**Kick-off: servo pump unit for CNC press brakes**

Our press-brake customers want to drop the pump that runs all day and have one that turns only when the ram needs oil. We will build them a servo pump unit: motor, pump and pressure control as one assembly, bolted to the rear of the press's oil tank. Volume is 400 a year. It is a middle-priced product.

**Output.** At least 24 L/min, with 280 bar working pressure. Full pressure lasts up to 3 s in every 10 s. Full speed from rest within 0.15 s. The press sets the pressure electrically. A second, switched pressure line works its prefill valves. Both lines must lose pressure when power is cut. Oil to the press is filtered.

**Supply and surroundings.** 380 V three-phase, 11 kW continuous, plus 220 V and 24 V. Workshop air up to 40 °C with oil mist, IP54. An operator works nearby: 75 dB(A) at 1 m at most.

**Fit.** The seat is vertical, with four M16 bolts on 116 mm across by 260 mm high. It stands 133 mm proud of the tank wall. Suction enters the wall about 660 mm to one side of the seat's centre. The press builder welds on whatever tank connections we supply. His pressure pipes are 16 mm and 10 mm, with ISO 8434-1 ends.

**Room.** Without hose, pipes and supply cables, 1,000 mm long and 450 mm high. Nothing may reach more than 350 mm out from the seat. 150 mm below the unit stays clear for service. Mass up to 120 kg; the fitter has a hoist.

**Service.** The filter is changed, and the drive between motor and pump inspected, without taking the unit off the tank.

**Shop.** We have turning, milling, grinding, gear cutting, sheet metal, welding and painting. Regular suppliers forge, mould, stamp, extrude, sinter, heat-treat, spin and plate, and cast in sand, dies or wax.

## Design

**Torque first: a bend lasts seconds**

At 1,700 rpm, 16.2 cm³ a turn gives 27.5 L/min, which leaves 13% for leakage above the 24 L/min asked. At 280 bar that displacement needs 16.2 × 28 / 6.28 = 72 N m, or about 80 N m with losses.

Rotor core, magnets, shaft and coupling come to about 0.014 kg m². Reaching 178 rad/s in 0.1 s therefore takes another 25 N m. The worst moment asks 105 N m, and the motor gives 115 N m peak. Over 3 s of pressing in 10 s, the effective torque is about 45 N m against 62 N m rated. That rating is 62 × 178 = 11 kW, the limit of the supply.

An 8 cm³ pump at 3,400 rpm would halve the torque. It would also run its gears twice as fast beside an operator, so noise decides for the larger, slower pump. For the same reason I choose an internal gear pump over an external one. A piston pump would reach the pressure too, but costs more than a middle-priced unit bears.

**In line along the tank, with a dry gap between oil and motor**

Motor, coupling and pump lie in one line beside the wall. Plugging the pump straight into a hollow motor shaft would save the 175 mm bell housing, but oil that passes the pump's lip seal would then reach the motor. The length limit does not force that risk. In the housing, leaked oil drips out through a pierced guard in a 52 mm window underneath. The guard comes out to inspect the coupling.

The manifold sits above the pump, and the filter bowl hangs from it. An upright bowl would reach 202 + 183 mm above the shaft, or 531 mm above the foot's lower edge, so it breaks the height limit. Hanging, it must clear the pump. A spacer carries the oil 39 mm outward, and the manifold overhangs far enough to leave about 30 mm between bowl and pump bolts.

**A motor cooled from its own skin**

The stator is shrunk 0.25 mm tight into a finned aluminium extrusion. Ninety kelvin of warming takes 0.18 mm of that. The remaining 0.07 mm on 175 mm still presses with about 2 N/mm² through the 6.5 mm wall, which holds well over ten times the peak torque without a screw.

A 172 mm fan blows along the fins under a shroud of four extruded panels, and the air leaves over 84 mm of bare frame. The fan has its own supply, because the motor often stands still while hot.

Bearings are a located 6309 in front and, at the rear, a floating 6308 loaded by a wave spring. The pump has its own bushes, so they carry little but the rotor.

**The coupling and what keeps it straight**

Two keyed clamping hubs grip a polyurethane spider rated at 325 N m. The spider's pips stand 1 mm clear of each hub, so no thrust reaches the pinion.

The weakest section in the torque path is the 20 mm pump shaft at its keyway. Taken as a 16.5 mm core, it sees 91 N/mm² at 80 N m and 130 N/mm² at the motor's peak. The keyway's notch about doubles that to 260 N/mm², under the 340 or so at which the core of 16MnCr5 yields in shear. Bends swing it by ±91 N/mm², of some ±200 that the steel endures.

The bell housing is welded from a bent wrap, two 19.5 mm plates, a 20 mm foot and a lifting eye. A casting would need a pattern and a large core for the same box. Welding pulls the plates out of line, so they are ground parallel afterwards, and the pump's register is cut with the housing centred on the motor's.

**Sealing 280 bar inside the pump**

A 13-tooth pinion of module 3, 22 mm wide, drives a 19-tooth ring 9 mm off centre. A two-part brass crescent fills the space between their tips. Its outer part is pressed against the ring, so wear does not open the gap.

Bronze side plates close the gear ends. Oil pressure holds them there over a field about an eighth larger than the area that pushes them away. That balance is an estimate still to be tested.

The field, about 1,390 mm², pushes each cover outward with 39 kN. Four M10 bolts of class 10.9 hold the stack with about 4 × 40 = 160 kN of preload. Even half the push on one bolt, 20 kN, does not open it.

**One block for all the valves**

Oil meets the relief valve first, set to 300 bar, so a blocked filter cannot shut the pump in. It then passes a 10 micron element and a check valve. A bypass opens at 6 bar. A differential-pressure switch in the manifold's front compares the same two pressures and trips at 5 bar.

The pressure valve is open when off and unloads the pump to the tank. The seat valve vents the prefill line when off. Without power, both lines therefore lose their pressure.

The manifold is a steel block drilled from six sides, with plugs in the cross drillings. Separate valves joined by pipes would add joints at full pressure.

The bowl's thinnest ring is its O-ring groove, 55.2 mm over a 46 mm bore. At the relief valve's 300 bar it sees at most 166 N/mm², and C45 yields at 305. Swings of ±83 N/mm² are also well within its fatigue strength of about ±200. The 16 × 2 tube sees 28 × 16 / 4 = 112 N/mm². Suction oil moves at 0.9 m/s in the 25 mm hose and 1.1 m/s in its elbows.

**Processes for 400 a year**

- Shields, terminal box, pump flange and pump body are sand cast with 1 to 1.5° of draft on their outsides, then machined. Die tools would not pay.
- Frame and panels justify extrusion dies, because fins, ribs and slots then cost no machining.
- Flat pieces are laser cut.
- Gears are cut, hardened and ground on journals, faces and ring tips. The flanks stay as cut.
- Stator, magnet rotor, resolver, fan, bearings, valves, fittings and hose are bought.

**Cables**

Motor power comes through a 24 mm conduit. Resolver and temperature signals have their own screened cable, wound through a ferrite ring. Winding leads pass from frame to terminal box in a sealed sleeve. Resolver, fan and seat valve have keyed plugs, so each can be changed without opening the terminal box.

**Order of assembly and service**

1. Shrink the stator in, lead the wires out, then insert the finished rotor with the front shield.
2. Close the rear shield and fit resolver, cover, shroud and terminal box.
3. Stack the pump from its flange. Its lip seal goes on after the bolts, over a 20° cone on the shaft.
4. Bolt motor and pump to the housing with the spider between them, look through the window and snap the guard in.
5. Bolt the foot to the seat, then add spacer, manifold and filter.
6. Draw up the pressure tube's nut before its neighbouring valves go in. Later only a flare-nut spanner reaches it.

**Check against the brief**

- Flow: 27.5 L/min before leakage; 24 L/min to be tested.
- Pressure and duty: the motor meets them by calculation, with 80 N m of 115 N m and 45 N m of 62 N m; the pump's sealing and bushes are to be tested.
- Run-up: 0.1 s by calculation; the 0.15 s allowed needs only 80 + 17 = 97 N m of 115 N m, met.
- Electrical pressure setting, switched line and pressure loss without power: met by the circuit; release times to be tested.
- Filtering: met, as long as the press heeds the differential-pressure switch and the bypass does not open early. Once the element clogs, the bypass lets unfiltered oil through, and changing the element by operating hours does not rule that out. The switch trips at 5 bar ± 10%, so at 5.5 bar at the latest, before the bypass opens at 6. The bypass's own tolerance is not specified yet; it must be ordered to stay shut up to 5.5 bar. The press must store the trip, which clears when the pump stops, and start no other bend. Cold oil may trip it too, and must then be warmed by pumping it through the pressure valve to the tank.
- Supply: met; pressing averages 80 × 178 × 0.3 = 4.3 kW before motor losses, of 11 kW.
- IP54, cooling at 40 °C and 75 dB(A): to be tested.
- Seat, suction position and pipe ends: four holes for M16 on 116 × 260 mm, suction 750 − 87.5 = 662 mm aside, bosses reaching the wall 133 mm behind the seat, 16 and 10 mm ISO 8434-1 unions, met.
- Length: 522 + 370 = 892 mm of 1,000 mm, met.
- Height: 146 + 251 = 397 mm of 450 mm, met.
- Reach from the seat: 293 mm at the return elbow and about 320 mm at the cable's turns round the ferrite, of 350 mm, met.
- Mass: about 109 kg of 120 kg with hose and pipes, by estimate; the first unit must be weighed to confirm it.
- Filter change: the bowl drops 181 mm to clear its element and ends 116 mm below the foot, of 150 mm, met.
- Coupling inspection: met, through the window.
- Cost: still to be worked out.

**Weak spots that stay open**

- Unfinished gear flanks cost some noise, and must be ground if the unit exceeds 75 dB(A).
- The pinion bushes may see 28 × 46.2 × 22 / 1,250 = 23 N/mm² at 2.2 m/s. That is 51 N/mm² × m/s, and dry they bear under 4. They depend on their oil film, which must be calculated for hot oil and low speed before release, and need an endurance test.
- The manifold, 16.6 kg as a solid block, overhangs the pump, so its vibration must be measured.

**A third hook at the pump end**

The lifting lugs sit over the motor, 144 mm behind its flange face. The complete unit's centre of gravity lies about 70 mm in front of that face, so from the lugs alone it would tip toward the pump. A 10 mm eye is therefore welded onto the bell housing, 140 mm in front of the face, and the centre of gravity lies between eye and lugs.

The eye carries about three quarters of the weight, or 800 N. If only the 60 mm of wrap under it bore this, the 6 mm steel would see 800 × 209 / 4 / 360 = 116 N/mm², half of what S235 bears.

design.py (build123d, millimetres) builds the pieces and their assembly, and ends with product, the parts list, where each made piece names the folder of its shop programs. Its other words: bodies: what moves as one, the first standing still; joins: how the copies of a body hold; joints: a tree, each at 0 in the pose drawn; stops: copies that meet at the end of a range; couples: gears, screws, belts and cables; cables: drawn only; order: each copy with the way it comes from, and how far; show: about six seconds of the product at work; stands: false if it is held, hung or bolted down; mounted: what a wall, door or bench holds; hosted: borne by the machine named in part_of; part_of: the larger machine; in_place: wound, tied or threaded where it sits; yearly: how many are made in a year; spec: the ratings, loads, sizes and flows of such a product; drives: what moves each axis. Part 1 of 4:

FILE: design.py
"""Servo pump unit of a CNC press brake: fan-cooled servo motor, jaw coupling in a welded bell housing, internal gear pump, pressure manifold."""

from collections import namedtuple
from math import acos, cos, degrees, pi, radians, sin, sqrt, tan

from build123d import *


# x runs along the shaft toward the fan, from the motor's flange face; y toward the tank wall; heights count from the shaft.
AXIS_Z = 146
LEAD_IN = 0.5  # chamfer on seats, spigots and shaft ends
EDGE_BREAK = 0.5  # chamfer on cut edges that a hand meets
SLIP = 0.04  # play of a spigot in its register, off the spigot
WIDE_SLIP = 0.08  # the same for the end shields in the frame
REGISTER_PLAY = 0.02  # on the bell housing's bores, since motor spigot and pump pilot keep their standard sizes
CORE_FIT = 0.04  # the rotor core is shrunk on at 130 C, the most that its magnets' glue bears
SHRINK_FIT = 0.08  # the aluminium balance rings lose 0.05 of it when 70 K warm
STATOR_FIT = 0.25  # shrunk into the frame at 150 C; 90 K of warming takes 0.18 of it, and the rest holds over ten times the peak torque
BEARING_FIT = 0.01  # the motor shaft's bearing seats are ground to k5
BUSH_FIT = 0.05
DRAFT, CAST_FILLET = 1.5, 2
DRILL_POINT = 140
PITCH = {3: 0.5, 4: 0.7, 5: 0.8, 6: 1, 8: 1.25, 10: 1.5, 12: 1.75, 16: 2}
CLEAR = {3: 3.4, 4: 4.5, 5: 5.5, 6: 6.6, 8: 9, 10: 11, 12: 13.5, 16: 17.5}
HEAD_SEAT = {4: 7.5, 5: 10, 6: 11, 8: 14, 10: 17.5}
TAP_RUN_OUT = 3  # pitches of drilled hole under a blind thread
GASKET, GASKET_FITTED = 1.5, 1.25
WASHER_M5, FOAM_FITTED = (5.3, 10, 1), 1  # the terminal box stands on washers, in its foam gasket

# Motor flange
FLANGE, FLANGE_CUT, FLANGE_T = 200, 27, 14
SPIGOT_D, SPIGOT_L = 180, 5
MOTOR_PCD, MOTOR_HOLE = 215, 14.5
# Frame, a finned extrusion
FRAME_L, FRAME_HALF, FRAME_R, FRAME_RAIL = 230, 98, 94, 63
FIN_GAPS, FIN_GAP = (25.5, 33.5, 41.5), 5
RAIL_AT, RAIL_GROOVE, RAIL_DEEP = 53.5, 9, 4
REGISTER_D, REGISTER_L = 173, 5
TIE_AT, TIE_THREAD, TIE_SEAT = (55, 84), 15, 7.5  # eight M6 screws in each end
PANEL_THREAD = 12
REAR_X = FLANGE_T + FRAME_L
# Stator of twelve tooth coils and rotor of eight poles
STATOR_D, STATOR_BORE, STATOR_YOKE, STACK_X, STACK_L = 175, 108, 11, 72, 130
STATOR_SEAT = STATOR_D - STATOR_FIT
SLOTS, TOOTH_W, TOOTH_TIP, SLOT_MOUTH, COIL_W, COIL_END = 12, 16, 3, 4, 7, 13
POLES, CORE_D, MAGNET_T, MAGNET_W, WRAP_T = 8, 96, 4.5, 32, 0.5
BALANCE_D, BALANCE_T = 104, 5
# Bearings as bore, outside, width; their places
FRONT_BEARING, FRONT_BEARING_X = (45, 100, 25), 15  # 6309, located
REAR_BEARING, REAR_BEARING_X = (40, 90, 23), 229  # 6308, floating
WAVE_HIGH, WAVE_T = 3, 0.8
MOTOR_SEAL = (45, 62, 8)
CIRCLIP_T, CIRCLIP_GROOVE, CIRCLIP_SLOT = 1.75, 42.5, 1.85  # DIN 471
CAP_X = FRONT_BEARING_X + FRONT_BEARING[2]
CAP_D, CAP_BORE, CAP_T, CAP_RELIEF, CAP_PCD, CAP_SEAT = 130, 56, 8, 2, 114, 1.5
RING_RELIEF = 12  # a relief this much under a bearing's outside clears its inner ring
# End shields
FRONT_HUB_D, FRONT_WEB, FRONT_THROAT, SHIELD_POCKET_D, SHIELD_FLOOR, RIB_W = 120, 3, 50, 158, 4, 16
REAR_T, REAR_HUB_D, REAR_HUB_L, REAR_THROAT, REAR_RIB_W, EAR_R = 12, 110, 16, 48, 7, 8  # the throat stands 2 clear of the resolver's rotor
RESOLVER_BOSS_D, RESOLVER_BOSS_L, RESOLVER_SEAT = 98, 16, 10
RESOLVER_D, RESOLVER_BODY, RESOLVER_L, RESOLVER_ROTOR, RESOLVER_PCD = 72, 66, 22, 44, 81
RESOLVER_SUNK = RESOLVER_SEAT - 0.2  # its flange stands proud, so that the clamps bear on it
RESOLVER_X = REAR_X + REAR_T + RESOLVER_BOSS_L - RESOLVER_SUNK
SOCKET_R, SOCKET_THREAD, SOCKET_PITCH, SOCKET_L, SOCKET_H = 62, 10, 0.75, 9, 9  # the resolver's M8 socket in the rear shield
RESOLVER_PLUG_Z, RESOLVER_PLUG_NOSE = 13.5, 14
COVER_BORE, COVER_H, COVER_T, COVER_BEND, COVER_D, COVER_PCD = 138, 37, 2, 4, 170, 160
COVER_TOP, COVER_CONE = 72, 17  # the cone leaves the fan's air a way as wide as its duct
SMALL_THREAD, CLAMP_THREAD = 11, 13
# Motor shaft: 42 k6 x 82 with a DIN 6885 key 12 x 8 x 56 and an M10 end hole
SHAFT_D, SHAFT_OUT, SHAFT_END_THREAD = 42, 82, 22
MOTOR_KEY, MOTOR_KEY_X = (12, 8, 56, 5, 3.3), -49  # width, height, length, depth in the shaft, depth in the hub
SHOULDER_D, COLLAR_D, COLLAR_L, CORE_BORE, NECK_D = 54, 62, 5, 55, 48
CORE_SEAT = CORE_BORE + CORE_FIT
BALANCE_BORE = CORE_SEAT - SHRINK_FIT
TAIL_D, RESOLVER_BORE, RESOLVER_GRIP, NUT_THREAD, NUT_PITCH, NUT_L, RELIEF_L = 30, 20, 18, 16, 1.5, 8, 3
SHAFT_END_X = RESOLVER_X + RESOLVER_GRIP + RELIEF_L + NUT_L
NUT_RELIEF = (NUT_THREAD - 2.4, RESOLVER_X + RESOLVER_GRIP - 0.5, RELIEF_L)  # root, start, width
# Shroud of four extruded panels
SHROUD, SHROUD_CUT, SHROUD_WALL, SHROUD_X, SHROUD_L, SEAM = 222, 25, 3.5, 98, 264, 0.3
PANEL_SCREW_X, PANEL_SEAT = (138, 221), 4.2
PANEL_GROOVES = ((0, 3, 1.2), (26, 7.5, 0.8), (RAIL_AT, 1.2, 0.6))  # place, width, depth
T_SLOT_AT, T_MOUTH, T_LIP, T_WIDE, T_DEEP = 76, 6.2, 2.5, 10.6, 7
PORT_AT, PORT_THREAD = (88, 100), 16
FAN_X = SHROUD_X + SHROUD_L
FAN_PLATE_T, FAN_OPENING, FAN_PCD = 3, 140, 162
FAN_D, FAN_L, FAN_DUCT, FAN_HUB, FAN_BLADES = 172, 51, 134, 76, 7
FAN_SOCKET, FAN_SOCKET_AT, FAN_PLUG, FAN_PLUG_IN = (20, 14, 12), (FAN_DUCT / 2 + 2, 45, 24), (16, 10, 22), 8  # its place as radius, angle and depth
GUARD_WIRE, GUARD_RINGS, GUARD_FIRST, GUARD_STEP, GUARD_RISE = 1.8, 7, 7.5, 9.5, 3
NAMEPLATE, NAMEPLATE_T, NAMEPLATE_X, RIVET_IN, RIVET_D, RIVET_HOLE = (82, 47), 0.8, 291, 4, 2.4, 2.5
LUG_X, LUG_T, LUG_BASE, LUG_TOP, LUG_BELOW, LUG_ABOVE, LUG_SPAN, LUG_EYE, LUG_EYE_AT = 144, 5, 80, 32, 10, 89, 52, 28, 66
TAG, TAG_T, TAG_AT = (62, 122), 0.4, (139, -157, 127)
BAND, BAND_D, BAND_AT = (51, 12), 1.6, (124, -108.5, 142)
# Terminal box, in its own coordinates from the middle of its underside
BOX_X, BOX_Z = 195, SHROUD / 2 + FOAM_FITTED
BOX, BOX_H, BOX_R, BOX_WALL, BOX_FLOOR, BOX_PAD, BOX_PAD_R = 160, 62, 4, 5, 7, 126, 10
LID_T, LID_OVER, LID_RECESS, LID_CHAMFER, LID_SCREW_AT, POST_R = 8, 1, 4, 2, 72, 7
GLAND_FACE, GLAND_WALL, GLAND_Z = -78, 8, 31
GLANDS = {"power": (-42, 32), "signal": (10, 16), "fan": (45, 16)}  # y and thread
GLAND_PITCH = 1.5
SLEEVE_X, SLEEVE_D, SLEEVE_COLLAR, SLEEVE_BORE, SLEEVE_IN = 222, 28, 36, 20, 8
SLEEVE_RING, SLEEVE_GROOVE = (25, 2), 2.8  # an O-ring in the frame and one in the box
GROMMET_AT, GROMMET_D = (56, 32), 10
Strip = namedtuple("Strip", "at poles pitch width bore")
STRIPS = {"power": Strip((-12, -32), 3, 14, 24, 5.5), "signal": Strip((-28, 27), 10, 5, 16, 3), "fan": Strip((24, 32), 3, 5, 16, 3)}
STRIP_WIRE_Z, STRIP_EAR, STRIP_FOOT = 14, 5, 6
EARTH_AT = (-44, RAIL_AT)  # the earth screw goes through box and panel into the frame

# Bell housing, a weldment
BELL_L, BELL, BELL_R, WRAP_WALL, BELL_PLATE, PLATE_PROUD, WINDOW_D = 175, 220, 20, 6, 19.5, 1, 52
GUARD_RIM, GUARD_T, GUARD_H, GUARD_BARB, GUARD_HOLE, GUARD_PCD = 56, 1, 11, 0.4, 6, 32  # it snaps into the window
FOOT_Y, FOOT_T, FOOT_H, FOOT_BOLTS = 102, 20, 292, (116, 260)
EYE_X, EYE_T, EYE_BASE, EYE_TOP, EYE_H, EYE_AT, EYE_R = -140, 10, 60, 52, 48, 24, 20  # the unit's centre of gravity lies between this eye and the motor's lugs
# Jaw coupling of size 38
HUB_D, HUB_L, JAW_L, JAW_ROOT, HUB_GAP, SPIDER_LEG, SPIDER_BORE, JAWS = 80, 50, 22, 22, 24, 12, 32, 4
SPIDER_W, PIP_D, PIP_H, JAW_LEAD = 18, 6, 2, 1  # the spider's pips stand 1 clear of each hub, so that no thrust reaches the pump
SLIT, CLAMP_AT, CLAMP_Z, CLAMP_SEAT = 2, 30, 24, 8
LIP_D, LIP_L = 38, 3  # the motor hub stops with this lip on the shaft's end, the pump hub on the pinion's shoulder
MOTOR_HUB_X = HUB_L - LIP_L - SHAFT_OUT
PUMP_HUB_X = MOTOR_HUB_X - HUB_GAP - 2 * HUB_L

# Pump, with an SAE B two-bolt flange
PUMP, PUMP_CUT, PUMP_BOLTS, PUMP_BOLT_THREAD = 110, 11, 84, 23
PILOT_D, PILOT_L, EAR_SPAN, PUMP_EAR_R, PUMP_EAR_T, SPOT_FACE, SPOT_FACE_D, PUMP_FLANGE_L = 101.6, 9.5, 146, 15, 15, 2, 26, 34
BEARING_COVER_L, BODY_L, END_COVER_L = 22, 54, 12
BODY_X = -BELL_L - PUMP_FLANGE_L - BEARING_COVER_L - BODY_L / 2
BODY_R, BULGE_D, BULGE_L, OUTLET_Z, OUTLET_W, INLET_Y, INLET_W = 18, 124, 40, 62, 60, 58, 80
ARROW = [(-14, 1.5), (2, 1.5), (2, 6), (14, 0), (2, -6), (2, -1.5), (-14, -1.5)]
OUTLET_D, OUTLET_BOLTS, OUTLET_THREAD = 13, (38.1, 17.5), 16  # SAE J518, 1/2 inch
INLET_D, INLET_BOLTS, INLET_THREAD = 25, (52.4, 26.2), 16  # SAE J518, 1 inch
# Gear set: 2 pi x 3 x 3 x 13 x 22 gives 16 cm3 a turn
MODULE, PINION_TEETH, RING_TEETH, PRESSURE_ANGLE, SHIFT, BACKLASH, FACE = 3, 13, 19, 25, 0.2, 0.1, 22
MESH = 45  # the teeth meet between outlet and inlet
OFFSET = MODULE * (RING_TEETH - PINION_TEETH) / 2
RING_AT = (-OFFSET * cos(radians(MESH)), -OFFSET * sin(radians(MESH)))
PINION_TIP = MODULE * (PINION_TEETH / 2 + 1 + SHIFT)
PINION_ROOT = MODULE * (PINION_TEETH / 2 - 1.25 + SHIFT)
RING_TIP, RING_ROOT, RING_D, RING_HOLE, RING_ROWS = 26.4, 32.5, 80, 4, 6
RING_ROOT_ARC = 0.3  # depth of the arc that rounds the ring's tooth roots
RING_CHAMFER = 1.5  # it drains the edges of the ring's oil film to the suction side
OIL_FILM = 0.06
POCKET_D, POCKET_OUT, POCKET_ANGLES = 60, 14, (96, -6)  # the body's pressure and suction pockets end 14 degrees each side of the mesh
POCKET_WIDTHS = (10, 30)  # the pressure pocket is narrow, so that the oil inside the ring keeps the ring seated on it; the suction pocket spans both side plates
NOTCH_W, NOTCH_R, NOTCH_FLOOR, NOTCH_ANGLE = 34, 8, 22, -15  # through a notch in each side plate the oil fills the tooth spaces from both ends
SIDE_T, SIDE_BORE, SIDE_FLOAT = 4, 26, 0.12  # the float behind each side plate takes up the tolerances of body and covers
SIDE_Z = (FACE + OIL_FILM) / 2 + SIDE_T
JOURNAL_FILLET, SIDE_CHAMFER = 1.5, 1  # the chamfer of a side plate's bore clears the journal's fillet
TRAP, TRAP_R, TRAP_AT, TRAP_LAND, TRAP_DEEP = (7.5, 5), 1.5, 20.25, 7, 1  # a pocket each side of the mesh vents the oil shut in between two pairs of teeth
FILL_GROOVES, FILL_W, FILL_DEEP = (((0, 0), 20, 140, 187), (RING_AT, 29.5, 120, 190)), 2, 0.6  # centre, radius, from, to; they bring the tooth spaces under the crescent up to pressure
COVER_SPIGOT = BODY_L / 2 - SIDE_Z - SIDE_FLOAT
COVER_PILOT_D, COVER_PILOT_L, DRAIN_DEEP, DRAIN_D, DRAIN_AT = 56, 4.5, 7, 4, (21, -30)
# The pressure field behind a side plate is an eighth larger than the area on which the oil pushes from the gears' side, and has the same centre.
FIELD_IN, FIELD_OUT, FIELD_ARC, FIELD_CORNER, FIELD_DEEP = 17, 36.5, (32, 207), 5, 2.5
FIELD_SEAL_W, FIELD_SEAL_T, BACK_UP_T, FEED_D, FEED_AT = 3, 2, 1, 4, (23, 100)  # the seal lies under its back-up ring, and lifts it against the plate
STOP_PIN, STOP_AT, STOP_DEEP = (10, 50), (28.9, 245), 10.5
STOP_FIT = 0.04  # the pin is this tight in the front cover, and this free in the rear one
DOWEL, DOWEL_AT, DOWEL_DEEP = (6, 16), (0, 47), 8.5
CRESCENT_ARC, SEGMENT_T, CRESCENT_GAP = (157, 239), 3, 0.1
HEEL_AT, HEEL_CLEAR, HEEL_RELIEF, HEEL_FLOOR = 9.5, 0.2, 5, 20.7  # the step of the carrier that takes the segment's thrust
KEEPER, KEEPER_ANGLE, KEEPER_IN, KEEPER_HOLE = (3, 30), 175, 0.5, 3.2  # a pin in both side plates keeps the teeth from dragging carrier and segment along
KEEPER_FIT = 0.03  # it is this tight in the front plate
ROLL_D, ROLL_L, ROLL_ANGLE, ROLL_GROOVE, ROLL_DEEP = 3, FACE - 0.2, 205, 3.2, 4.2
LEAF_W, LEAF_T, LEAF_LEG, LEAF_BEND, LEAF_FREE, LEAF_R = 2.8, 0.2, 10.4, 12, 6, 5
BUSH, PUMP_SEAL, PUMP_THROAT = (25, 28, 25), (25, 40, 7), 28
PUMP_SHAFT_D, PUMP_SHAFT_OUT, PUMP_TAIL = 20, 42, 47
SEAL_LEAD, LEAD_ANGLE = 1.3, 20  # cones lead the shaft into its lip seal and the bowl's O-ring into its bore
PUMP_KEY = (6, 6, 32, 3.5, 2.8)
PUMP_KEY_X = PUMP_HUB_X + PUMP_SHAFT_OUT / 2
# O-rings as bore and cord; their seats as outside and depth
BODY_RING, BODY_GLAND = (82, 2), (86, 1.5)  # this and the next are squeezed between faces, and pass no edge
PILOT_RING, PILOT_GLAND = (58, 2), (62, 1.5)
PORT_RING, PORT_GLAND = (18, 2.5), (23, 1.9)
INLET_RING, INLET_GLAND, INLET_GLAND_W = (31, 2.5), (37, 1.9), 3.5
BOWL_RING, BOWL_GLAND, BOWL_GROOVE = (55, 3), (60, 31), (55.2, 23.5, 5.4)  # the groove as root, start, width
BOWL_BACK_UP, SCARF_GAP, SCARF_ANGLE = (BOWL_GROOVE[0], BOWL_GLAND[0], 1.4), 0.5, 30  # a back-up ring closes the gap on the thread's side of the O-ring
VALVE_RING, VALVE_GLAND = (9, 1.5), (12, 1.1)

# Spacer and manifold, from corner to corner
SPACER = ((-331, -67, OUTLET_Z), (-222, 30, 102))
MANIFOLD = ((-472, -67, 102), (-274, 40, 202))
(LEFT, FRONT, BOTTOM), (RIGHT, BACK, TOP) = MANIFOLD
SPACER_SEAT, MANIFOLD_SEAT, MANIFOLD_THREAD = 9, 13, 15
MANIFOLD_SCREWS = [(x, y) for x in (-310, -284) for y in (-33, 7)]
RISER_AT, CROSS_AT = (-297, -10), (-5, 75)
FILTER_AT, FILTER_THREAD, FILTER_PITCH, FILTER_DEEP, FILTER_RELIEF, FILTER_FEED = (-392, -15), 64, 2, 20, 3.5, 22
FILTER_ROOM = (59, 34)  # above the bowl's seal
CEILING = BOTTOM + FILTER_ROOM[1]
BOWL_D, BOWL_L, BOWL_CONE, BOWL_HEX, BOWL_HEX_L, BOWL_BORE, BOWL_FLOOR, BOWL_FILLET = 72, 164, 5, 27, 14, 46, 12, 3
BOWL_NECK, BOWL_RELIEF, BOWL_THREAD, BOWL_MALE = 61, 4, 16, 30.5  # the neck is a half-round relief, and the seal lies beyond the thread
NIPPLE_D, NIPPLE_PITCH, NIPPLE_THREAD, NIPPLE_HEX, NIPPLE_HEX_L, NIPPLE_SPIGOT, NIPPLE_L, NIPPLE_BORE = 24, 1.5, 13, 27, 8, 20, 18, 13
CHECK_D, CHECK_PITCH, CHECK_THREAD, CHECK_L, CHECK_BORE = 18, 1.5, 11, 18, 10  # a check valve in the nipple keeps the line's oil from flowing back
ELEMENT_D, ELEMENT_GAP = 42, 2  # the bowl's floor keeps the element on its nipple
ELEMENT_L = FILTER_ROOM[1] - NIPPLE_HEX_L + BOWL_L - BOWL_FLOOR - ELEMENT_GAP
VALVE_AT, VALVE, VALVE_SEAT, VALVE_STROKE = (-341.5, 0), (45, 66, 45), 5.5, 2.5
VALVE_PORT_X, VALVE_PORT_D, VALVE_THREAD = 10.4, 7, 13  # ISO 4401-03, ports P and T
VALVE_BOLTS = [(side * span / 2, y) for span, y in ((31, -21.5), (32.5, 19)) for side in (-1, 1)]  # ISO 4401-03
SPOOL_D, SPOOL_Z, COIL_D, COIL_L, VALVE_END, VALVE_END_L = 10, 22.5, 42, 54, 16, 7
VALVE_PIN_AT, VALVE_PIN_D = 19, 2.5  # a blind hole each side of the cap
SEAT_COIL, SEAT_COIL_Z, SEAT_COIL_L, SEAT_STEM, SEAT_NUT_L = 34, 8, 35, 10, 5
SEAT_PLUG, SEAT_PLUG_Z, SEAT_PLUG_IN = (16, 10, 30), 18, 6
SWITCH_LEAD = (18, 36)  # where the filter switch's lead leaves: above its axis, and in front of the manifold
# The pump's oil meets the relief valve first. It passes the element and the check valve, or the bypass valve once the element is clogged,
# to the line gallery, which feeds pressure tube, pressure valve and seat valve.
GALLERY_Z, LINE_Y, PILOT_AT, RETURN_AT, RELIEF_AT = 158, 21, (28, 122), (0, 180), (-416, -20, 163)  # the long drillings
# Ports: place, the way out of the metal, thread, pitch, the drillings behind as (diameter, depth), and those of them that are reamed for a cartridge's seals
Port = namedtuple("Port", "at way d pitch drills lands", defaults=[()])
PX, NX, PY, NY, PZ, NZ = (1, 0, 0), (-1, 0, 0), (0, 1, 0), (0, -1, 0), (0, 0, 1), (0, 0, -1)
PORT_DEPTH = {10: 10, 12: 15, 14: 15, 16: 15, 18: 15, 20: 15, 22: 17, 24: 16, 26: 19, 33: 20}
PORTS = {
    "pressure": Port((-395, -22, TOP), PZ, 18, 1.5, [(15, 44)]),
    "test": Port((-409, -53, TOP), PZ, 14, 1.5, [(6, 39)]),
    "seat valve": Port((-404, 23, TOP), PZ, 18, 1.5, [(16.5, 27), (15, 46), (13, 58), (8, 80)], (15, 13)),  # from the top: return, pressure, pilot line
    "return": Port((-443, FRONT, 173), NY, 26, 1.5, [(15, 69)]),
    "pilot": Port((-342, FRONT, PILOT_AT[1]), NY, 16, 1.5, [(9, 95)]),
    "relief": Port((LEFT, *RELIEF_AT[1:]), NX, 22, 1.5, [(20.5, 38), (16, 52), (10, 56)], (16,)),
    "bypass": Port((-358, BACK, GALLERY_Z), PY, 18, 1.5, [(16.5, 27), (13, 38), (9, 55)], (13,)),  # from the back: line gallery, pump gallery
    "filter inlet": Port((-369, FRONT, 167), NY, 20, 1.5, [(16, 34), (9, 52)], (16,)),  # for the filter switch, from the front: line pressure, pump gallery
}
PLUGS = {
    "riser": Port((*RISER_AT, TOP), PZ, 14, 1.5, [(12.5, 44)]),
    "pump gallery": Port((RIGHT, FILTER_AT[1], GALLERY_Z), PX, 14, 1.5, [(12.5, 96)]),
    "line gallery": Port((RIGHT, LINE_Y, GALLERY_Z), PX, 12, 1.5, [(10.5, 114)]),
    "filter to line gallery": Port((-388, BACK, GALLERY_Z), PY, 10, 1, [(9, 55)]),
    "line gallery to pressure valve": Port((VALVE_AT[0] + VALVE_PORT_X, BACK, GALLERY_Z), PY, 10, 1, [(9, 41)]),
    "filter to seat valve": Port((-404, FRONT, 163), NY, 10, 1, [(9, 90)]),
    "line pressure to filter switch": Port((RIGHT, -50.5, 163), PX, 10, 1, [(6, 130)]),
    "seat valve to return": Port((-404, BACK, RETURN_AT[1]), PY, 10, 1, [(9, 40)]),
    "return gauge": Port((-343, FRONT, 181), NY, 10, 1, [(9, 67)]),
    "pilot gauge": Port((-448, FRONT, 116), NY, 14, 1.5, [(9, 95)]),
    "pilot drain": Port((-452, -38, BOTTOM), NZ, 10, 1, [(9, 15)]),
    "leak line": Port((-432, FRONT, 131), NY, 10, 1, [(9, 29)]),
    "leak line to return": Port((-435, -38, BOTTOM), NZ, 10, 1, [(9, 69)]),
    "pilot gallery": Port((LEFT, *PILOT_AT), NX, 14, 1.5, [(12.5, 132)]),
    "return gallery": Port((LEFT, *RETURN_AT), NX, 14, 1.5, [(12.5, 127)]),
}
SPACER_PLUG = Port((SPACER[1][0], *CROSS_AT), PX, 14, 1.5, [(12.5, 75)])
# Tubes: outside, wall, first straight, angle, radius, second straight
Tube = namedtuple("Tube", "d wall first angle radius second")
PRESSURE_TUBE, PILOT_TUBE, RETURN_TUBE = Tube(16, 2, 74, 92.5, 60, 515), Tube(10, 1.5, 150, 93, 40, 500), Tube(22, 2, 150, 90, 80, 282)
# ISO 8434-1 fittings by their tube: stud hexagon, nut across flats, nut length, socket depth
FITTING = {10: (22, 22, 17, 16), 16: (27, 30, 22, 22), 22: (32, 36, 24, 24)}
COUPLING_L, WALL_COUPLING_L = 34, 42
RETURN_ELBOW, PILOT_ELBOW = (83, 54, 1.5), (40, 32, 80)  # stand-off, reach to the nut's face, degrees above +x
# Suction line
BOSS_Y, BOSS_L, SUCTION_BOSS_D, RETURN_BOSS_D, SUCTION_AT = 230, 25, 70, 56, (-750, 24)
SUCTION_FLANGE, SUCTION_R, SUCTION_SEAT, STUD_PORT, STUD_NOSE, STUD_PITCH, STUD_L = (76, 50, 30), 8, 13, 33, 36, 2, 26
HOSE_D, HOSE_BORE, HOSE_SLOPES, HOSE_SAG = 38, 25, (30, 20), (-510, -54)
HOSE_NUT_IN, HOSE_STEM, HOSE_BEND, SLEEVE_FROM, SLEEVE_TO, HOSE_SLEEVE_D = 12, 27, 30, 37, 107, 46
HOSE_Y = (BOSS_Y + INLET_Y + SUCTION_FLANGE[2]) / 2
# Conduit, from its gland to the duct on the tank
CONDUIT_D, CONDUIT_BORE, CONDUIT_PITCH, CONDUIT_RIB, CONDUIT_GLAND_L, CONDUIT_GRIP = 24, 18, 4.5, 1.6, 34, 16
CONDUIT_WAY = [(40, -38, 161), (18, -22, 206), (21, 19, 263), (34, 68, 285), (48, 150, 295), (62, 300, 302)]
FERRITE, FERRITE_AT = (48, 28, 15), (68, -150, 50)

UP = (Align.CENTER, Align.CENTER, Align.MIN)
DOWN = (Align.CENTER, Align.CENTER, Align.MAX)


def polar(radius, angle):
    return radius * cos(radians(angle)), radius * sin(radians(angle))


def circle_of(pcd, count, first=45):
    return [polar(pcd / 2, first + k * 360 / count) for k in range(count)]


def corners(width, height, centre=(0, 0)):
    return [(centre[0] + a * width / 2, centre[1] + b * height / 2) for a, b in ((1, 1), (-1, 1), (-1, -1), (1, -1))]


def eight(u, v):
    """A place and its mirror images on all four sides of the square motor."""
    return corners(2 * u, 2 * v) + corners(2 * v, 2 * u)


def octagon(size, cut):
    with BuildSketch() as sketch:
        Rectangle(size, size)
        chamfer(sketch.vertices(), cut)
    return sketch.sketch


def rounded(size, radius):
    with BuildSketch() as sketch:
        RectangleRounded(size, size, radius)
    return sketch.sketch


def half_section(*points):
    """Radius and height of a round piece's outline, to revolve about Z."""
    with BuildSketch(Plane.XZ) as sketch:
        with BuildLine():
            Polyline(*points, close=True)
        make_face()
    return sketch.sketch


def stepped(*steps, edge=LEAD_IN):
    """Outline of (diameter, from, to) steps that follow each other along Z, each with its outer corners chamfered."""
    points = []
    for k, (d, start, end) in enumerate(steps):
        rises, falls = k == 0 or steps[k - 1][0] < d - 2 * edge, k == len(steps) - 1 or steps[k + 1][0] < d - 2 * edge
        points += [(d / 2 - edge, start), (d / 2, start + edge)] if rises else [(d / 2, start)]
        points += [(d / 2, end - edge), (d / 2 - edge, end)] if falls else [(d / 2, end)]
    return points


def drilled(d, depth, flat=False):
    """The room of a blind hole, down from z = 0."""
    point = 0 if flat else d / 2 / tan(radians(DRILL_POINT / 2))
    with BuildPart() as hole:
        revolve(half_section((0, 0), (d / 2, 0), (d / 2, -depth), (0, -depth - point)), Axis.Z)
    return hole.part


def tap_drill(d, pitch=None):
    return round(d - (pitch or PITCH[d]) + 0.01, 1)


def tapped(d, depth, pitch=None):
    """The room of a blind thread, down from z = 0."""
    core = tap_drill(d, pitch)
    with BuildPart() as hole:
        add(drilled(core, depth + TAP_RUN_OUT * (pitch or PITCH[d]), flat=core > 25))
        Cylinder(d / 2, depth, align=DOWN)
    return hole.part


def seat(d, depth):
    """The room of a flat-bottomed seat with its lead-in, down from z = 0."""
    with BuildPart() as hole:
        revolve(half_section((0, 0), (d / 2 + LEAD_IN, 0), (d / 2, -LEAD_IN), (d / 2, -depth), (0, -depth)), Axis.Z)
    return hole.part


def groove(root, start, width):
    """The room of a groove round a piece along Z."""
    with BuildPart() as room:
        revolve(half_section((root / 2, start), (root, start), (root, start + width), (root / 2, start + width)), Axis.Z)
    return room.part


def drafted(outline, start, end, draft):
    """A cast body that narrows from its outline at the height start toward the height end."""
    with BuildPart() as body:
        extrude(Pos(0, 0, start) * outline, abs(end - start), taper=draft)
        if end < start:
            mirror(about=Plane.XY.offset(start), mode=Mode.REPLACE)
    return body.part


def facing(point, way, x_dir=None):
    return Location(Plane(origin=point, x_dir=x_dir, z_dir=way))


def at_level(points, z, way=PZ):
    return [facing((x, y, z), way, PX) for x, y in points]


def strip_screws(strip):
    return [(strip.at[0], strip.at[1] + side * (strip.poles * strip.pitch / 2 + STRIP_EAR)) for side in (-1, 1)]


TIES = eight(*TIE_AT)
EARTH_X = BOX_X + EARTH_AT[0]
BOX_SCREWS = [(x - BOX_X, side * RAIL_AT) for x in PANEL_SCREW_X for side in (-1, 1)]
LID_SCREWS = corners(2 * LID_SCREW_AT, 2 * LID_SCREW_AT)
STRIP_SCREWS = [place for strip in STRIPS.values() for place in strip_screws(strip)]
RIVETS = corners(NAMEPLATE[0] - 2 * RIVET_IN, NAMEPLATE[1] - 2 * RIVET_IN)
THROUGH_BOLTS = corners(PUMP_BOLTS, PUMP_BOLTS)
PUMP_EARS = circle_of(EAR_SPAN, 2, 90)
SPACER_SCREWS = corners(*OUTLET_BOLTS[::-1], (BODY_X, 0))


# ---------------------------------------------------------------- motor

def frame_section():
    with BuildSketch() as side:
        Rectangle(2 * FRAME_RAIL, FRAME_HALF, align=(Align.CENTER, Align.MIN))
        for u in (*FIN_GAPS, *(-u for u in FIN_GAPS)):  # air gaps between the fins, down to the round wall
            with Locations((u, round(sqrt(FRAME_R**2 - u**2)) + 1 + FRAME_RAIL / 2)):
                SlotOverall(FRAME_RAIL, FIN_GAP, rotation=90, mode=Mode.SUBTRACT)
        with Locations((-RAIL_AT, FRAME_HALF), (RAIL_AT, FRAME_HALF)):  # the panels' ribs sit here
            Rectangle(RAIL_GROOVE, 2 * RAIL_DEEP, mode=Mode.SUBTRACT)
        Rectangle(2 * FRAME_HALF, 2 * FRAME_RAIL, mode=Mode.SUBTRACT)
    with BuildSketch() as section:
        Circle(FRAME_R)
        with PolarLocations(0, 4):
            add(side.sketch)
        fillet([v for v in section.vertices() if max(abs(v.X), abs(v.Y)) > FRAME_HALF - 0.1], 0.8)
    return section.sketch


def make_frame():
    shoulder = STACK_X - FLANGE_T
    with BuildPart() as frame:
        extrude(frame_section(), FRAME_L)
        with Locations(facing((0, 0, 0), NZ)):
            add(seat(REGISTER_D, shoulder), mode=Mode.SUBTRACT)
        with Locations((0, 0, FRAME_L)):
            add(seat(STATOR_SEAT, FRAME_L - shoulder), mode=Mode.SUBTRACT)
        with Locations(*at_level(TIES, 0, NZ), *at_level(TIES, FRAME_L)):
            add(tapped(6, TIE_THREAD), mode=Mode.SUBTRACT)
        with PolarLocations(0, 4):
            with Locations(*[facing((side * RAIL_AT, FRAME_HALF - RAIL_DEEP, x - FLANGE_T), PY) for x in PANEL_SCREW_X for side in (-1, 1)]):
                add(tapped(4, PANEL_THREAD), mode=Mode.SUBTRACT)
        with Locations(facing((RAIL_AT, FRAME_HALF - RAIL_DEEP, EARTH_X - FLANGE_T), PY)):
            add(tapped(5, PANEL_THREAD), mode=Mode.SUBTRACT)
        with Locations(facing((0, FRAME_HALF, SLEEVE_X - FLANGE_T), PY)):  # the leads leave here
            add(seat(SLEEVE_D, 2 * SLEEVE_IN), mode=Mode.SUBTRACT)
    return frame.part


def cast_pocket(outline, mouth, floor, draft):
    """The room of a cast pocket, with draft and a rounded floor."""
    with BuildPart() as room:
        add(drafted(outline, mouth, floor, draft))
        fillet(room.edges().group_by(Axis.Z)[0 if floor < mouth else -1], CAST_FILLET)
    return room.part


def shield_pockets(hub_d, rib, mouth, floor):
    """The four pockets between a shield's hub, rim and ribs."""
    with BuildSketch() as outline:
        Circle(SHIELD_POCKET_D / 2)
        Circle(hub_d / 2, mode=Mode.SUBTRACT)
        with Locations((0, rib / sqrt(2))):
            Polygon((0, 0), (SHIELD_POCKET_D, SHIELD_POCKET_D), (-SHIELD_POCKET_D, SHIELD_POCKET_D), align=None, mode=Mode.INTERSECT)
        fillet(outline.vertices(), 5)
    with BuildPart() as pockets:
        with PolarLocations(0, 4):
            add(cast_pocket(outline.sketch, mouth, floor, 2 * DRAFT))
    return pockets.part


def front_pockets():
    return shield_pockets(FRONT_HUB_D, RIB_W, FLANGE_T + REGISTER_L, SHIELD_FLOOR)


def rear_pockets():
    return shield_pockets(REAR_HUB_D, REAR_RIB_W, -REGISTER_L, SHIELD_FLOOR / 2)


def front_hub():
    """The front shield's hub, with four bosses for the bearing cap's screws."""
    with BuildSketch() as hub:
        Circle(FRONT_HUB_D / 2 - 1)
        with Locations(*circle_of(CAP_PCD, 4)):
            Circle(RIB_W / 2 - 0.5)
        fillet(hub.vertices(), 4)
    return hub.sketch


def make_front_shield():
    inside = FLANGE_T + REGISTER_L
    with BuildPart() as shield:
        extrude(octagon(FLANGE, FLANGE_CUT), FLANGE_T, taper=DRAFT)
        revolve(half_section((0, -SPIGOT_L), *stepped((SPIGOT_D - SLIP, -SPIGOT_L, 1), (REGISTER_D - WIDE_SLIP, 1, inside)), (0, inside)), Axis.Z)
        add(front_pockets(), mode=Mode.SUBTRACT)
        extrude(Pos(0, 0, inside) * front_hub(), CAP_X - inside, taper=DRAFT)
        with Locations((0, 0, CAP_X)):
            add(seat(FRONT_BEARING[1], FRONT_BEARING[2]), mode=Mode.SUBTRACT)
            Cylinder((FRONT_BEARING[1] - RING_RELIEF) / 2, CAP_X - MOTOR_SEAL[2] - FRONT_WEB, align=DOWN, mode=Mode.SUBTRACT)
        with Locations(facing((0, 0, -SPIGOT_L), NZ)):
            add(seat(MOTOR_SEAL[1], SPIGOT_L + MOTOR_SEAL[2]), mode=Mode.SUBTRACT)
        Hole(FRONT_THROAT / 2)
        with Locations(*circle_of(MOTOR_PCD, 4)):
            Hole(MOTOR_HOLE / 2)
        with Locations(*at_level(TIES, 0, NZ)):
            CounterBoreHole(CLEAR[6] / 2, HEAD_SEAT[6] / 2, FLANGE_T - TIE_SEAT)
        with Locations(*at_level(circle_of(CAP_PCD, 4), -SPIGOT_L, NZ)):
            CounterBoreHole(CLEAR[6] / 2, HEAD_SEAT[6] / 2, SPIGOT_L + CAP_SEAT)
    return shield.part


def rear_outline():
    with BuildSketch() as outline:
        Circle(FRAME_R)
        with Locations(*TIES):
            Circle(EAR_R)
        fillet(outline.vertices(), EAR_R)
    return outline.sketch


def rear_hub():
    with BuildSketch() as hub:
        Circle(REAR_HUB_D / 2 - 1)
    return hub.sketch


def make_rear_shield():
    back = REAR_T + RESOLVER_BOSS_L
    with BuildPart() as shield:
        add(drafted(rear_outline(), REAR_T, 0, DRAFT))
        revolve(half_section((0, -REGISTER_L), *stepped((STATOR_SEAT - WIDE_SLIP, -REGISTER_L, 1), (RESOLVER_BOSS_D, 1, back)), (0, back)), Axis.Z)
        add(rear_pockets(), mode=Mode.SUBTRACT)
        add(drafted(rear_hub(), -REGISTER_L, -REAR_HUB_L, DRAFT))
        with Locations(facing((0, 0, -REAR_HUB_L), NZ)):
            add(seat(REAR_BEARING[1], REAR_HUB_L + REAR_BEARING_X - REAR_X + REAR_BEARING[2] + WAVE_HIGH), mode=Mode.SUBTRACT)
        with Locations((0, 0, back)):
            add(seat(RESOLVER_D, RESOLVER_SUNK), mode=Mode.SUBTRACT)
        Hole(REAR_THROAT / 2)
        with Locations(*TIES):
            Hole(CLEAR[6] / 2)
        with Locations((0, SOCKET_R)):
            Hole(SOCKET_THREAD / 2)
        with Locations(*at_level(circle_of(RESOLVER_PCD, 3, 30), back)):
            add(tapped(4, CLAMP_THREAD), mode=Mode.SUBTRACT)
        with Locations(*at_level(circle_of(COVER_PCD, 4), REAR_T)):
            add(tapped(4, SMALL_THREAD), mode=Mode.SUBTRACT)
    return shield.part


def make_bearing_cap():
    with BuildPart() as cap:
        revolve(half_section((0, 0), *stepped((CAP_D, 0, CAP_T)), (0, CAP_T)), Axis.Z)
        with Locations(facing((0, 0, 0), NZ)):
            add(seat(FRONT_BEARING[1] - RING_RELIEF, CAP_RELIEF), mode=Mode.SUBTRACT)
        Hole(CAP_BORE / 2)
        with Locations(*circle_of(CAP_PCD, 4)):
            Hole(6 / 2)
    return cap.part


def motor_shaft_steps():
    collar, rear, nut = STACK_X - BALANCE_T, REAR_BEARING_X + REAR_BEARING[2], RESOLVER_X + RESOLVER_GRIP
    return [(SHAFT_D, -SHAFT_OUT, 0), (FRONT_BEARING[0] + BEARING_FIT, 0, CAP_X), (SHOULDER_D, CAP_X, collar - COLLAR_L), (COLLAR_D, collar - COLLAR_L, collar),
            (CORE_SEAT, collar, STACK_X + STACK_L + BALANCE_T + 1), (NECK_D, STACK_X + STACK_L + BALANCE_T + 1, REAR_BEARING_X),
            (REAR_BEARING[0] + BEARING_FIT, REAR_BEARING_X, rear), (TAIL_D, rear, RESOLVER_X), (RESOLVER_BORE - 0.02, RESOLVER_X, nut - 0.5), (NUT_THREAD, nut - 0.5, SHAFT_END_X)]


def keyway(key, radius):
    """The room of a key in a shaft along Z, on its +Y side, about z = 0."""
    with BuildPart() as room:
        with BuildSketch(Plane((0, radius - key[3], 0), x_dir=PZ, z_dir=PY)):
            SlotOverall(key[2], key[0])
        extrude(amount=key[1])
    return room.part


def make_motor_shaft():
    with BuildPart() as shaft:
        revolve(half_section((0, -SHAFT_OUT), *stepped(*motor_shaft_steps()), (0, SHAFT_END_X)), Axis.Z)
        for d, start, width in ((CIRCLIP_GROOVE, FRONT_BEARING_X - CIRCLIP_SLOT, CIRCLIP_SLOT), NUT_RELIEF):
            with BuildSketch(Plane.XY.offset(start)):
                Circle(SHOULDER_D / 2)
                Circle(d / 2, mode=Mode.SUBTRACT)
            extrude(amount=width, mode=Mode.SUBTRACT)
        with Locations((0, 0, MOTOR_KEY_X)):
            add(keyway(MOTOR_KEY, SHAFT_D / 2), mode=Mode.SUBTRACT)
        with Locations(facing((0, 0, -SHAFT_OUT), NZ)):
            add(tapped(10, SHAFT_END_THREAD), mode=Mode.SUBTRACT)
    return shaft.part


def make_balance_ring():
    with BuildPart() as ring:
        revolve(half_section((0, 0), *stepped((BALANCE_D, 0, BALANCE_T)), (0, BALANCE_T)), Axis.Z)
        with Locations((0, 0, BALANCE_T)):
            add(seat(BALANCE_BORE, BALANCE_T), mode=Mode.SUBTRACT)
    return ring.part


def cover_inside():
    """The cover's inner face, from its middle over the cone to the brim."""
    with BuildLine() as line:
        FilletPolyline((0, 0), (COVER_TOP / 2, 0), (COVER_BORE / 2, COVER_CONE), (COVER_BORE / 2, COVER_H), (COVER_D / 2, COVER_H), radius=COVER_BEND + COVER_T)
    return line.wire()


def make_resolver_cover():
    with BuildPart() as cover:
        with BuildSketch(Plane.XZ):
            with BuildLine():
                add(cover_inside())
                offset(amount=COVER_T, side=Side.RIGHT)
            make_face()
        revolve(axis=Axis.Z)
        with Locations(*circle_of(COVER_PCD, 4)):
            Hole(CLEAR[4] / 2, 2 * COVER_H)
    return cover.part


def make_cover_gasket():
    with BuildPart() as gasket:
        with BuildSketch():
            Circle(COVER_D / 2)
            Circle(COVER_BORE / 2 + COVER_BEND + COVER_T, mode=Mode.SUBTRACT)
            with Locations(*circle_of(COVER_PCD, 4)):
                Circle(CLEAR[4] / 2, mode=Mode.SUBTRACT)
        extrude(amount=GASKET)
    return gasket.part


def panel_section():
    """One side of the shroud, outer face toward +Y."""
    out, (port_u, port_v) = SHROUD / 2, PORT_AT
    rib_foot, slot_back = FRAME_HALF - RAIL_DEEP, out - T_LIP - T_DEEP - T_LIP
    with BuildSketch() as section:
        add(octagon(SHROUD, SHROUD_CUT))
        add(octagon(SHROUD - 2 * SHROUD_WALL, SHROUD_CUT - 2), mode=Mode.SUBTRACT)
        for side in (-1, 1):
            with Locations((side * RAIL_AT, out - 1)):  # the rib that sits in the frame's groove
                Rectangle(RAIL_GROOVE - 0.4, out - 1 - rib_foot, align=(Align.CENTER, Align.MAX))
                Rectangle(RAIL_GROOVE + 2, PANEL_SEAT + 1, align=(Align.CENTER, Align.MAX))
            with Locations((side * T_SLOT_AT, slot_back)):
                Rectangle(T_WIDE + 2 * T_LIP, T_DEEP + 2 * T_LIP - 1, align=(Align.CENTER, Align.MIN))
            with Locations((side * port_u, port_v + 0.5)):
                Rectangle(11, 11, rotation=45)
                Circle(5.5)
        Polygon((0, SEAM / 2), (SHROUD, SHROUD + SEAM / 2), (-SHROUD, SHROUD + SEAM / 2), align=None, mode=Mode.INTERSECT)
        for side in (-1, 1):
            for u, width, depth in PANEL_GROOVES:
                with Locations((side * u, out)):
                    Rectangle(width, 2 * depth, mode=Mode.SUBTRACT)
            with Locations((side * T_SLOT_AT, out)):
                Rectangle(T_MOUTH, 2 * T_LIP + 1, mode=Mode.SUBTRACT)
            with Locations((side * T_SLOT_AT, out - T_LIP)):
                Rectangle(T_WIDE, T_DEEP, align=(Align.CENTER, Align.MAX), mode=Mode.SUBTRACT)
            with Locations((side * port_u, port_v)):
                Circle(tap_drill(5) / 2, mode=Mode.SUBTRACT)
    return section.sketch


PANEL_SCREWS = [(side * RAIL_AT, x - SHROUD_X) for x in PANEL_SCREW_X for side in (-1, 1)]
PANEL_PORTS = [(side * PORT_AT[0], PORT_AT[1]) for side in (-1, 1)]
PANEL_RIVETS = [(v, NAMEPLATE_X - SHROUD_X + u) for u, v in RIVETS]
PANEL_OPENINGS = [(0, SLEEVE_X - SHROUD_X, SLEEVE_COLLAR + 1), (GROMMET_AT[1], BOX_X + GROMMET_AT[0] - SHROUD_X, GROMMET_D + 2)]
PANEL_EARTH = (RAIL_AT, EARTH_X - SHROUD_X, CLEAR[5])


def panel(openings=(), recessed=True):
    with BuildPart() as part:
        extrude(panel_section(), SHROUD_L)
        with Locations(*at_level(PANEL_PORTS, SHROUD_L)):
            Cylinder(5 / 2, PORT_THREAD, align=DOWN, mode=Mode.SUBTRACT)
        with Locations(*[facing((u, SHROUD / 2, z), PY) for u, z in PANEL_SCREWS]):
            Hole(CLEAR[4] / 2)
            if recessed:
                Hole(HEAD_SEAT[4] / 2, PANEL_SEAT)
        for u, z, d in openings:
            with Locations(facing((u, SHROUD / 2, z), PY)):
                Hole(d / 2)
    return part.part


def make_panel():
    return panel()


def make_front_panel():
    return panel([(u, z, RIVET_HOLE) for u, z in PANEL_RIVETS])


def make_top_panel():
    return panel([*PANEL_OPENINGS, PANEL_EARTH], recessed=False)


def make_fan_plate():
    with BuildPart() as plate:
        with BuildSketch() as outline:
            add(octagon(SHROUD, SHROUD_CUT))
            fillet(outline.vertices(), 2)
            Circle(FAN_OPENING / 2, mode=Mode.SUBTRACT)
            with Locations(*eight(*PORT_AT)):
                Circle(CLEAR[5] / 2, mode=Mode.SUBTRACT)
            with Locations(*circle_of(FAN_PCD, 4, 0)):
                Circle(CLEAR[4] / 2, mode=Mode.SUBTRACT)
        extrude(amount=FAN_PLATE_T)
    return plate.part


def make_lifting_lug():
    with BuildPart() as lug:
        with BuildSketch() as outline:
            Polygon((-LUG_BASE / 2, -LUG_BELOW), (LUG_BASE / 2, -LUG_BELOW), (LUG_BASE / 2, 2), (LUG_TOP / 2, LUG_ABOVE), (-LUG_TOP / 2, LUG_ABOVE), (-LUG_BASE / 2, 2), align=None)
            fillet(outline.vertices(), 5)
            with Locations((0, LUG_EYE_AT)):
                Circle(LUG_EYE / 2, mode=Mode.SUBTRACT)
            with GridLocations(LUG_SPAN, 1, 2, 1):
                Circle(CLEAR[6] / 2, mode=Mode.SUBTRACT)
        extrude(amount=LUG_T)
    return lug.part


def make_nameplate():
    with BuildPart() as plate:
        with BuildSketch():
            RectangleRounded(*NAMEPLATE, RIVET_IN)
            with Locations(*RIVETS):
                Circle(RIVET_HOLE / 2, mode=Mode.SUBTRACT)
        extrude(amount=NAMEPLATE_T)
    return plate.part


def make_tag():
    with BuildPart() as tag:
        with BuildSketch():
            with Locations((0, 8)):
                RectangleRounded(*TAG, 2, align=(Align.CENTER, Align.MAX))
            Circle(2.5, mode=Mode.SUBTRACT)
        extrude(amount=TAG_T)
    return tag.part


def box_mouth():
    """The opening of the terminal box at its rim, with four posts and the thicker gland wall."""
    with BuildSketch() as mouth:
        with Locations((GLAND_FACE + GLAND_WALL - 2, 0)):
            Rectangle(BOX / 2 - BOX_WALL - GLAND_FACE - GLAND_WALL + 2, BOX - 2 * BOX_WALL, align=(Align.MIN, Align.CENTER))
        with Locations(*LID_SCREWS):
            Circle(POST_R, mode=Mode.SUBTRACT)
        fillet(mouth.vertices(), 4)
    return mouth.sketch


def box_base():
    grown = BOX_H * tan(radians(1))
    return rounded(BOX + 2 * grown, BOX_R + grown)


def make_terminal_box():
    with BuildPart() as box:
        add(drafted(box_base(), 0, BOX_H, 1))
        add(cast_pocket(box_mouth(), BOX_H, BOX_FLOOR - 1, DRAFT), mode=Mode.SUBTRACT)
        add(drafted(rounded(BOX_PAD, BOX_PAD_R), BOX_FLOOR - 1, BOX_FLOOR, 2 * DRAFT))  # the milled pad that carries the terminals
        split(bisect_by=Plane.YZ.offset(GLAND_FACE))
        for y, thread in GLANDS.values():
            with Locations(facing((GLAND_FACE, y, GLAND_Z), NX)):
                Hole(thread / 2, GLAND_WALL + 2)
        with Locations(*at_level(LID_SCREWS, BOX_H)):
            add(tapped(4, SMALL_THREAD), mode=Mode.SUBTRACT)
        for places, d in (([GROMMET_AT], GROMMET_D), (BOX_SCREWS, CLEAR[4]), (STRIP_SCREWS, 4), ([EARTH_AT], CLEAR[5])):
            with Locations(*places):
                Cylinder(d / 2, BOX_FLOOR, align=UP, mode=Mode.SUBTRACT)
        with Locations(facing((SLEEVE_X - BOX_X, 0, 0), NZ)):
            add(seat(SLEEVE_D, BOX_FLOOR), mode=Mode.SUBTRACT)
    return box.part


def lid_recess():
    with BuildSketch() as recess:
        add(octagon(BOX - 2 * GLAND_WALL, 2 * POST_R))
        fillet(recess.vertices(), 12)
    return recess.sketch


def make_box_lid():
    with BuildPart() as lid:
        with BuildSketch():
            RectangleRounded(BOX + 2 * LID_OVER, BOX + 2 * LID_OVER, BOX_R + LID_OVER)
        extrude(amount=LID_T)
        chamfer(lid.edges().group_by(Axis.Z)[-1], LID_CHAMFER)
        chamfer(lid.edges().group_by(Axis.Z)[0], EDGE_BREAK)
        extrude(lid_recess(), LID_RECESS, mode=Mode.SUBTRACT)
        with Locations(*LID_SCREWS):
            Hole(CLEAR[4] / 2)
    return lid.part


def make_lid_gasket():
    with BuildPart() as gasket:
        with BuildSketch():
            RectangleRounded(BOX, BOX, BOX_R)
            add(lid_recess(), mode=Mode.SUBTRACT)
            with Locations(*LID_SCREWS):
                Circle(CLEAR[4] / 2, mode=Mode.SUBTRACT)
        extrude(amount=GASKET)
    return gasket.part

def make_box_gasket():
    with BuildPart() as gasket:
        with BuildSketch():
            RectangleRounded(BOX - BOX_R, BOX - BOX_R, BOX_R)
            with Locations(*BOX_SCREWS, EARTH_AT):
                Circle(WASHER_M5[1] / 2 + 0.25, mode=Mode.SUBTRACT)
            for u, z, d in PANEL_OPENINGS:
                with Locations((z + SHROUD_X - BOX_X, u)):
                    Circle(d / 2, mode=Mode.SUBTRACT)
        extrude(amount=GASKET)
    return gasket.part


SLEEVE_STEPS = [(SLEEVE_D - 0.1, -SLEEVE_IN, 0), (SLEEVE_COLLAR, 0, BOX_Z - FRAME_HALF - 0.5), (SLEEVE_D - 0.1, BOX_Z - FRAME_HALF - 0.5, BOX_Z - FRAME_HALF + BOX_FLOOR)]
SLEEVE_SEALS = (-SLEEVE_IN / 2, BOX_Z - FRAME_HALF + BOX_FLOOR / 2)
SLEEVE_GROOVES = [(SLEEVE_RING[0], z - SLEEVE_GROOVE / 2, SLEEVE_GROOVE) for z in SLEEVE_SEALS]


def make_lead_sleeve():
    with BuildPart() as sleeve:
        revolve(half_section((SLEEVE_BORE / 2, SLEEVE_STEPS[0][1]), *stepped(*SLEEVE_STEPS), (SLEEVE_BORE / 2, SLEEVE_STEPS[-1][2])), Axis.Z)
        add([groove(*sizes) for sizes in SLEEVE_GROOVES], mode=Mode.SUBTRACT)
    return sleeve.part


# ---------------------------------------------------------------- bell housing and coupling

def bell_outline(inset):
    """The housing's cross-section, open toward the foot."""
    half = BELL / 2 - inset
    with BuildSketch() as outline:
        with Locations((FOOT_Y, 0)):
            Rectangle(FOOT_Y + half, 2 * half, align=(Align.MAX, Align.CENTER))
        fillet(outline.vertices().group_by(Axis.X)[0], BELL_R - inset)
    return outline.sketch


def make_bell_wrap():
    with BuildPart() as wrap:
        with BuildSketch():
            add(bell_outline(0))
            add(bell_outline(WRAP_WALL), mode=Mode.SUBTRACT)
        extrude(amount=BELL_L / 2 - PLATE_PROUD, both=True)
        with Locations(facing((0, -BELL / 2, 0), NY)):  # window under the coupling
            Hole(WINDOW_D / 2, WRAP_WALL)
    return wrap.part


def bell_plate(bore, screws):
    with BuildPart() as plate:
        extrude(bell_outline(WRAP_WALL), -BELL_PLATE)
        chamfer(plate.edges().group_by(Axis.Z)[-1], EDGE_BREAK)
        add(seat(bore + REGISTER_PLAY, BELL_PLATE), mode=Mode.SUBTRACT)
        with Locations(*screws):
            Hole(12 / 2)
    return plate.part


def make_motor_plate():
    return bell_plate(SPIGOT_D, circle_of(MOTOR_PCD, 4))


def make_pump_plate():
    return bell_plate(PILOT_D, PUMP_EARS)


def foot_outline():
    with BuildSketch() as outline:
        RectangleRounded(BELL_L - 2 * PLATE_PROUD, FOOT_H, 3)
    return outline.sketch


def make_foot_plate():
    with BuildPart() as foot:
        extrude(foot_outline(), FOOT_T)
        chamfer(foot.edges().filter_by(Plane.XY), EDGE_BREAK)
        with Locations(*corners(*FOOT_BOLTS)):
            Hole(CLEAR[16] / 2)
    return foot.part


def make_lifting_eye():
    with BuildPart() as eye:
        with BuildSketch() as outline:
            Polygon((-EYE_BASE / 2, 0), (EYE_BASE / 2, 0), (EYE_TOP / 2, EYE_H), (-EYE_TOP / 2, EYE_H), align=None)
            fillet(outline.vertices().group_by(Axis.Y)[-1], EYE_R)
            with Locations((0, EYE_AT)):
                Circle(LUG_EYE / 2, mode=Mode.SUBTRACT)
        extrude(amount=EYE_T / 2, both=True)
    return eye.part


def spider_star():
    with BuildSketch() as star:
        Circle(JAW_ROOT)
        with PolarLocations(0, JAWS, start_angle=90 / JAWS, angular_range=180):
            Rectangle(2 * HUB_D, SPIDER_LEG)
    return star.sketch


def jaw_outlines():
    with BuildSketch() as sectors:
        Circle(HUB_D / 2)
        add(spider_star(), mode=Mode.SUBTRACT)
    return [face for face in sectors.faces() if min(abs(face.center().X), abs(face.center().Y)) > 1]


def clamp_notch():
    """The floor of the notch in which the clamp screw's head lies."""
    with BuildSketch(Plane((CLAMP_SEAT, -HUB_D / 2, CLAMP_Z), PY, PX)) as notch:
        SlotCenterToCenter(HUB_D - 2 * CLAMP_AT, HEAD_SEAT[8])
    return notch.sketch


def coupling_hub(bore, key, lip=0):
    with BuildPart() as hub:
        Cylinder(HUB_D / 2, HUB_L, align=UP)
        extrude([Pos(0, 0, HUB_L) * jaw for jaw in jaw_outlines()], JAW_L)
        chamfer(hub.edges().group_by(Axis.Z)[-1], JAW_LEAD)
        with Locations(facing((0, 0, 0), NZ)):
            add(seat(bore, HUB_L - lip), mode=Mode.SUBTRACT)
        if lip:
            Hole(LIP_D / 2)
        Box(key[0], bore / 2 + key[4], HUB_L, align=(Align.CENTER, Align.MIN, Align.MIN), mode=Mode.SUBTRACT)
        Box(SLIT, HUB_D, HUB_L, align=(Align.CENTER, Align.MAX, Align.MIN), mode=Mode.SUBTRACT)
        extrude(clamp_notch(), HUB_D, dir=PX, mode=Mode.SUBTRACT)
        with Locations(facing((CLAMP_SEAT, -CLAMP_AT, CLAMP_Z), PX)):  # the clamp screw crosses the slit
            Cylinder(CLEAR[8] / 2, CLAMP_SEAT, align=DOWN, mode=Mode.SUBTRACT)
            Cylinder(8 / 2, HUB_D, align=DOWN, mode=Mode.SUBTRACT)
    return hub.part


def make_motor_hub():
    return coupling_hub(SHAFT_D, MOTOR_KEY, LIP_L)


def make_pump_hub():
    return coupling_hub(PUMP_SHAFT_D, PUMP_KEY)


# ---------------------------------------------------------------- pump

def flange_ears():
    with BuildSketch() as ears:
        Polygon(*[(a * (PUMP / 2 - PUMP_CUT - 2), b * (PUMP / 2 - 2)) for a, b in ((1, -1), (1, 1))], (0, EAR_SPAN / 2 + 1.6 * PUMP_EAR_R),
                *[(a * (PUMP / 2 - PUMP_CUT - 2), b * (PUMP / 2 - 2)) for a, b in ((-1, 1), (-1, -1))], (0, -EAR_SPAN / 2 - 1.6 * PUMP_EAR_R), align=None)
        fillet(ears.vertices().group_by(Axis.Y)[0] + ears.vertices().group_by(Axis.Y)[-1], PUMP_EAR_R + 5)
    return ears.sketch


def drain_room():
    """The room in flange and end cover that takes a bearing cover's pilot and its O-ring, and gathers leak oil."""
    with BuildPart() as room:
        Cylinder(PILOT_GLAND[0] / 2, PILOT_GLAND[1], align=DOWN)
        with Locations((0, 0, -PILOT_GLAND[1])):
            add(seat(COVER_PILOT_D, DRAIN_DEEP - PILOT_GLAND[1]))
    return room.part


def make_pump_flange():
    with BuildPart() as flange:
        add(drafted(octagon(PUMP, PUMP_CUT), 0, -PUMP_FLANGE_L, 1))
        add(drafted(flange_ears(), 0, -PUMP_EAR_T, DRAFT))
        revolve(half_section((0, -1), *stepped((PILOT_D - SLIP, -1, PILOT_L)), (0, PILOT_L)), Axis.Z)
        with Locations((0, 0, PILOT_L)):
            add(seat(PUMP_SEAL[1], PUMP_SEAL[2] + 1), mode=Mode.SUBTRACT)
        Hole(PUMP_THROAT / 2)
        with Locations(facing((0, 0, -PUMP_FLANGE_L), NZ)):
            add(drain_room(), mode=Mode.SUBTRACT)
        with Locations(*at_level(THROUGH_BOLTS, -PUMP_FLANGE_L, NZ)):
            add(tapped(10, PUMP_BOLT_THREAD), mode=Mode.SUBTRACT)
        with Locations(*at_level(PUMP_EARS, -PUMP_EAR_T, NZ)):
            CounterBoreHole(CLEAR[12] / 2, SPOT_FACE_D / 2, SPOT_FACE)
    return flange.part


def pressure_field(inset=0, hand=1):
    """The kidney in which outlet pressure pushes a side plate against the gears."""
    with BuildSketch() as field:
        Polygon((0, 0), *[polar(2 * RING_D, angle) for angle in (FIELD_ARC[0], sum(FIELD_ARC) / 2, FIELD_ARC[1])], align=None)
        with Locations(RING_AT):
            Circle(FIELD_OUT, mode=Mode.INTERSECT)
        Circle(FIELD_IN, mode=Mode.SUBTRACT)
        fillet(field.vertices(), FIELD_CORNER)
        if inset:
            offset(amount=-inset)
        if hand < 0:
            mirror(about=Plane.YZ, mode=Mode.REPLACE)
    return field.sketch


def handed(point, hand):
    return hand * point[0], point[1]
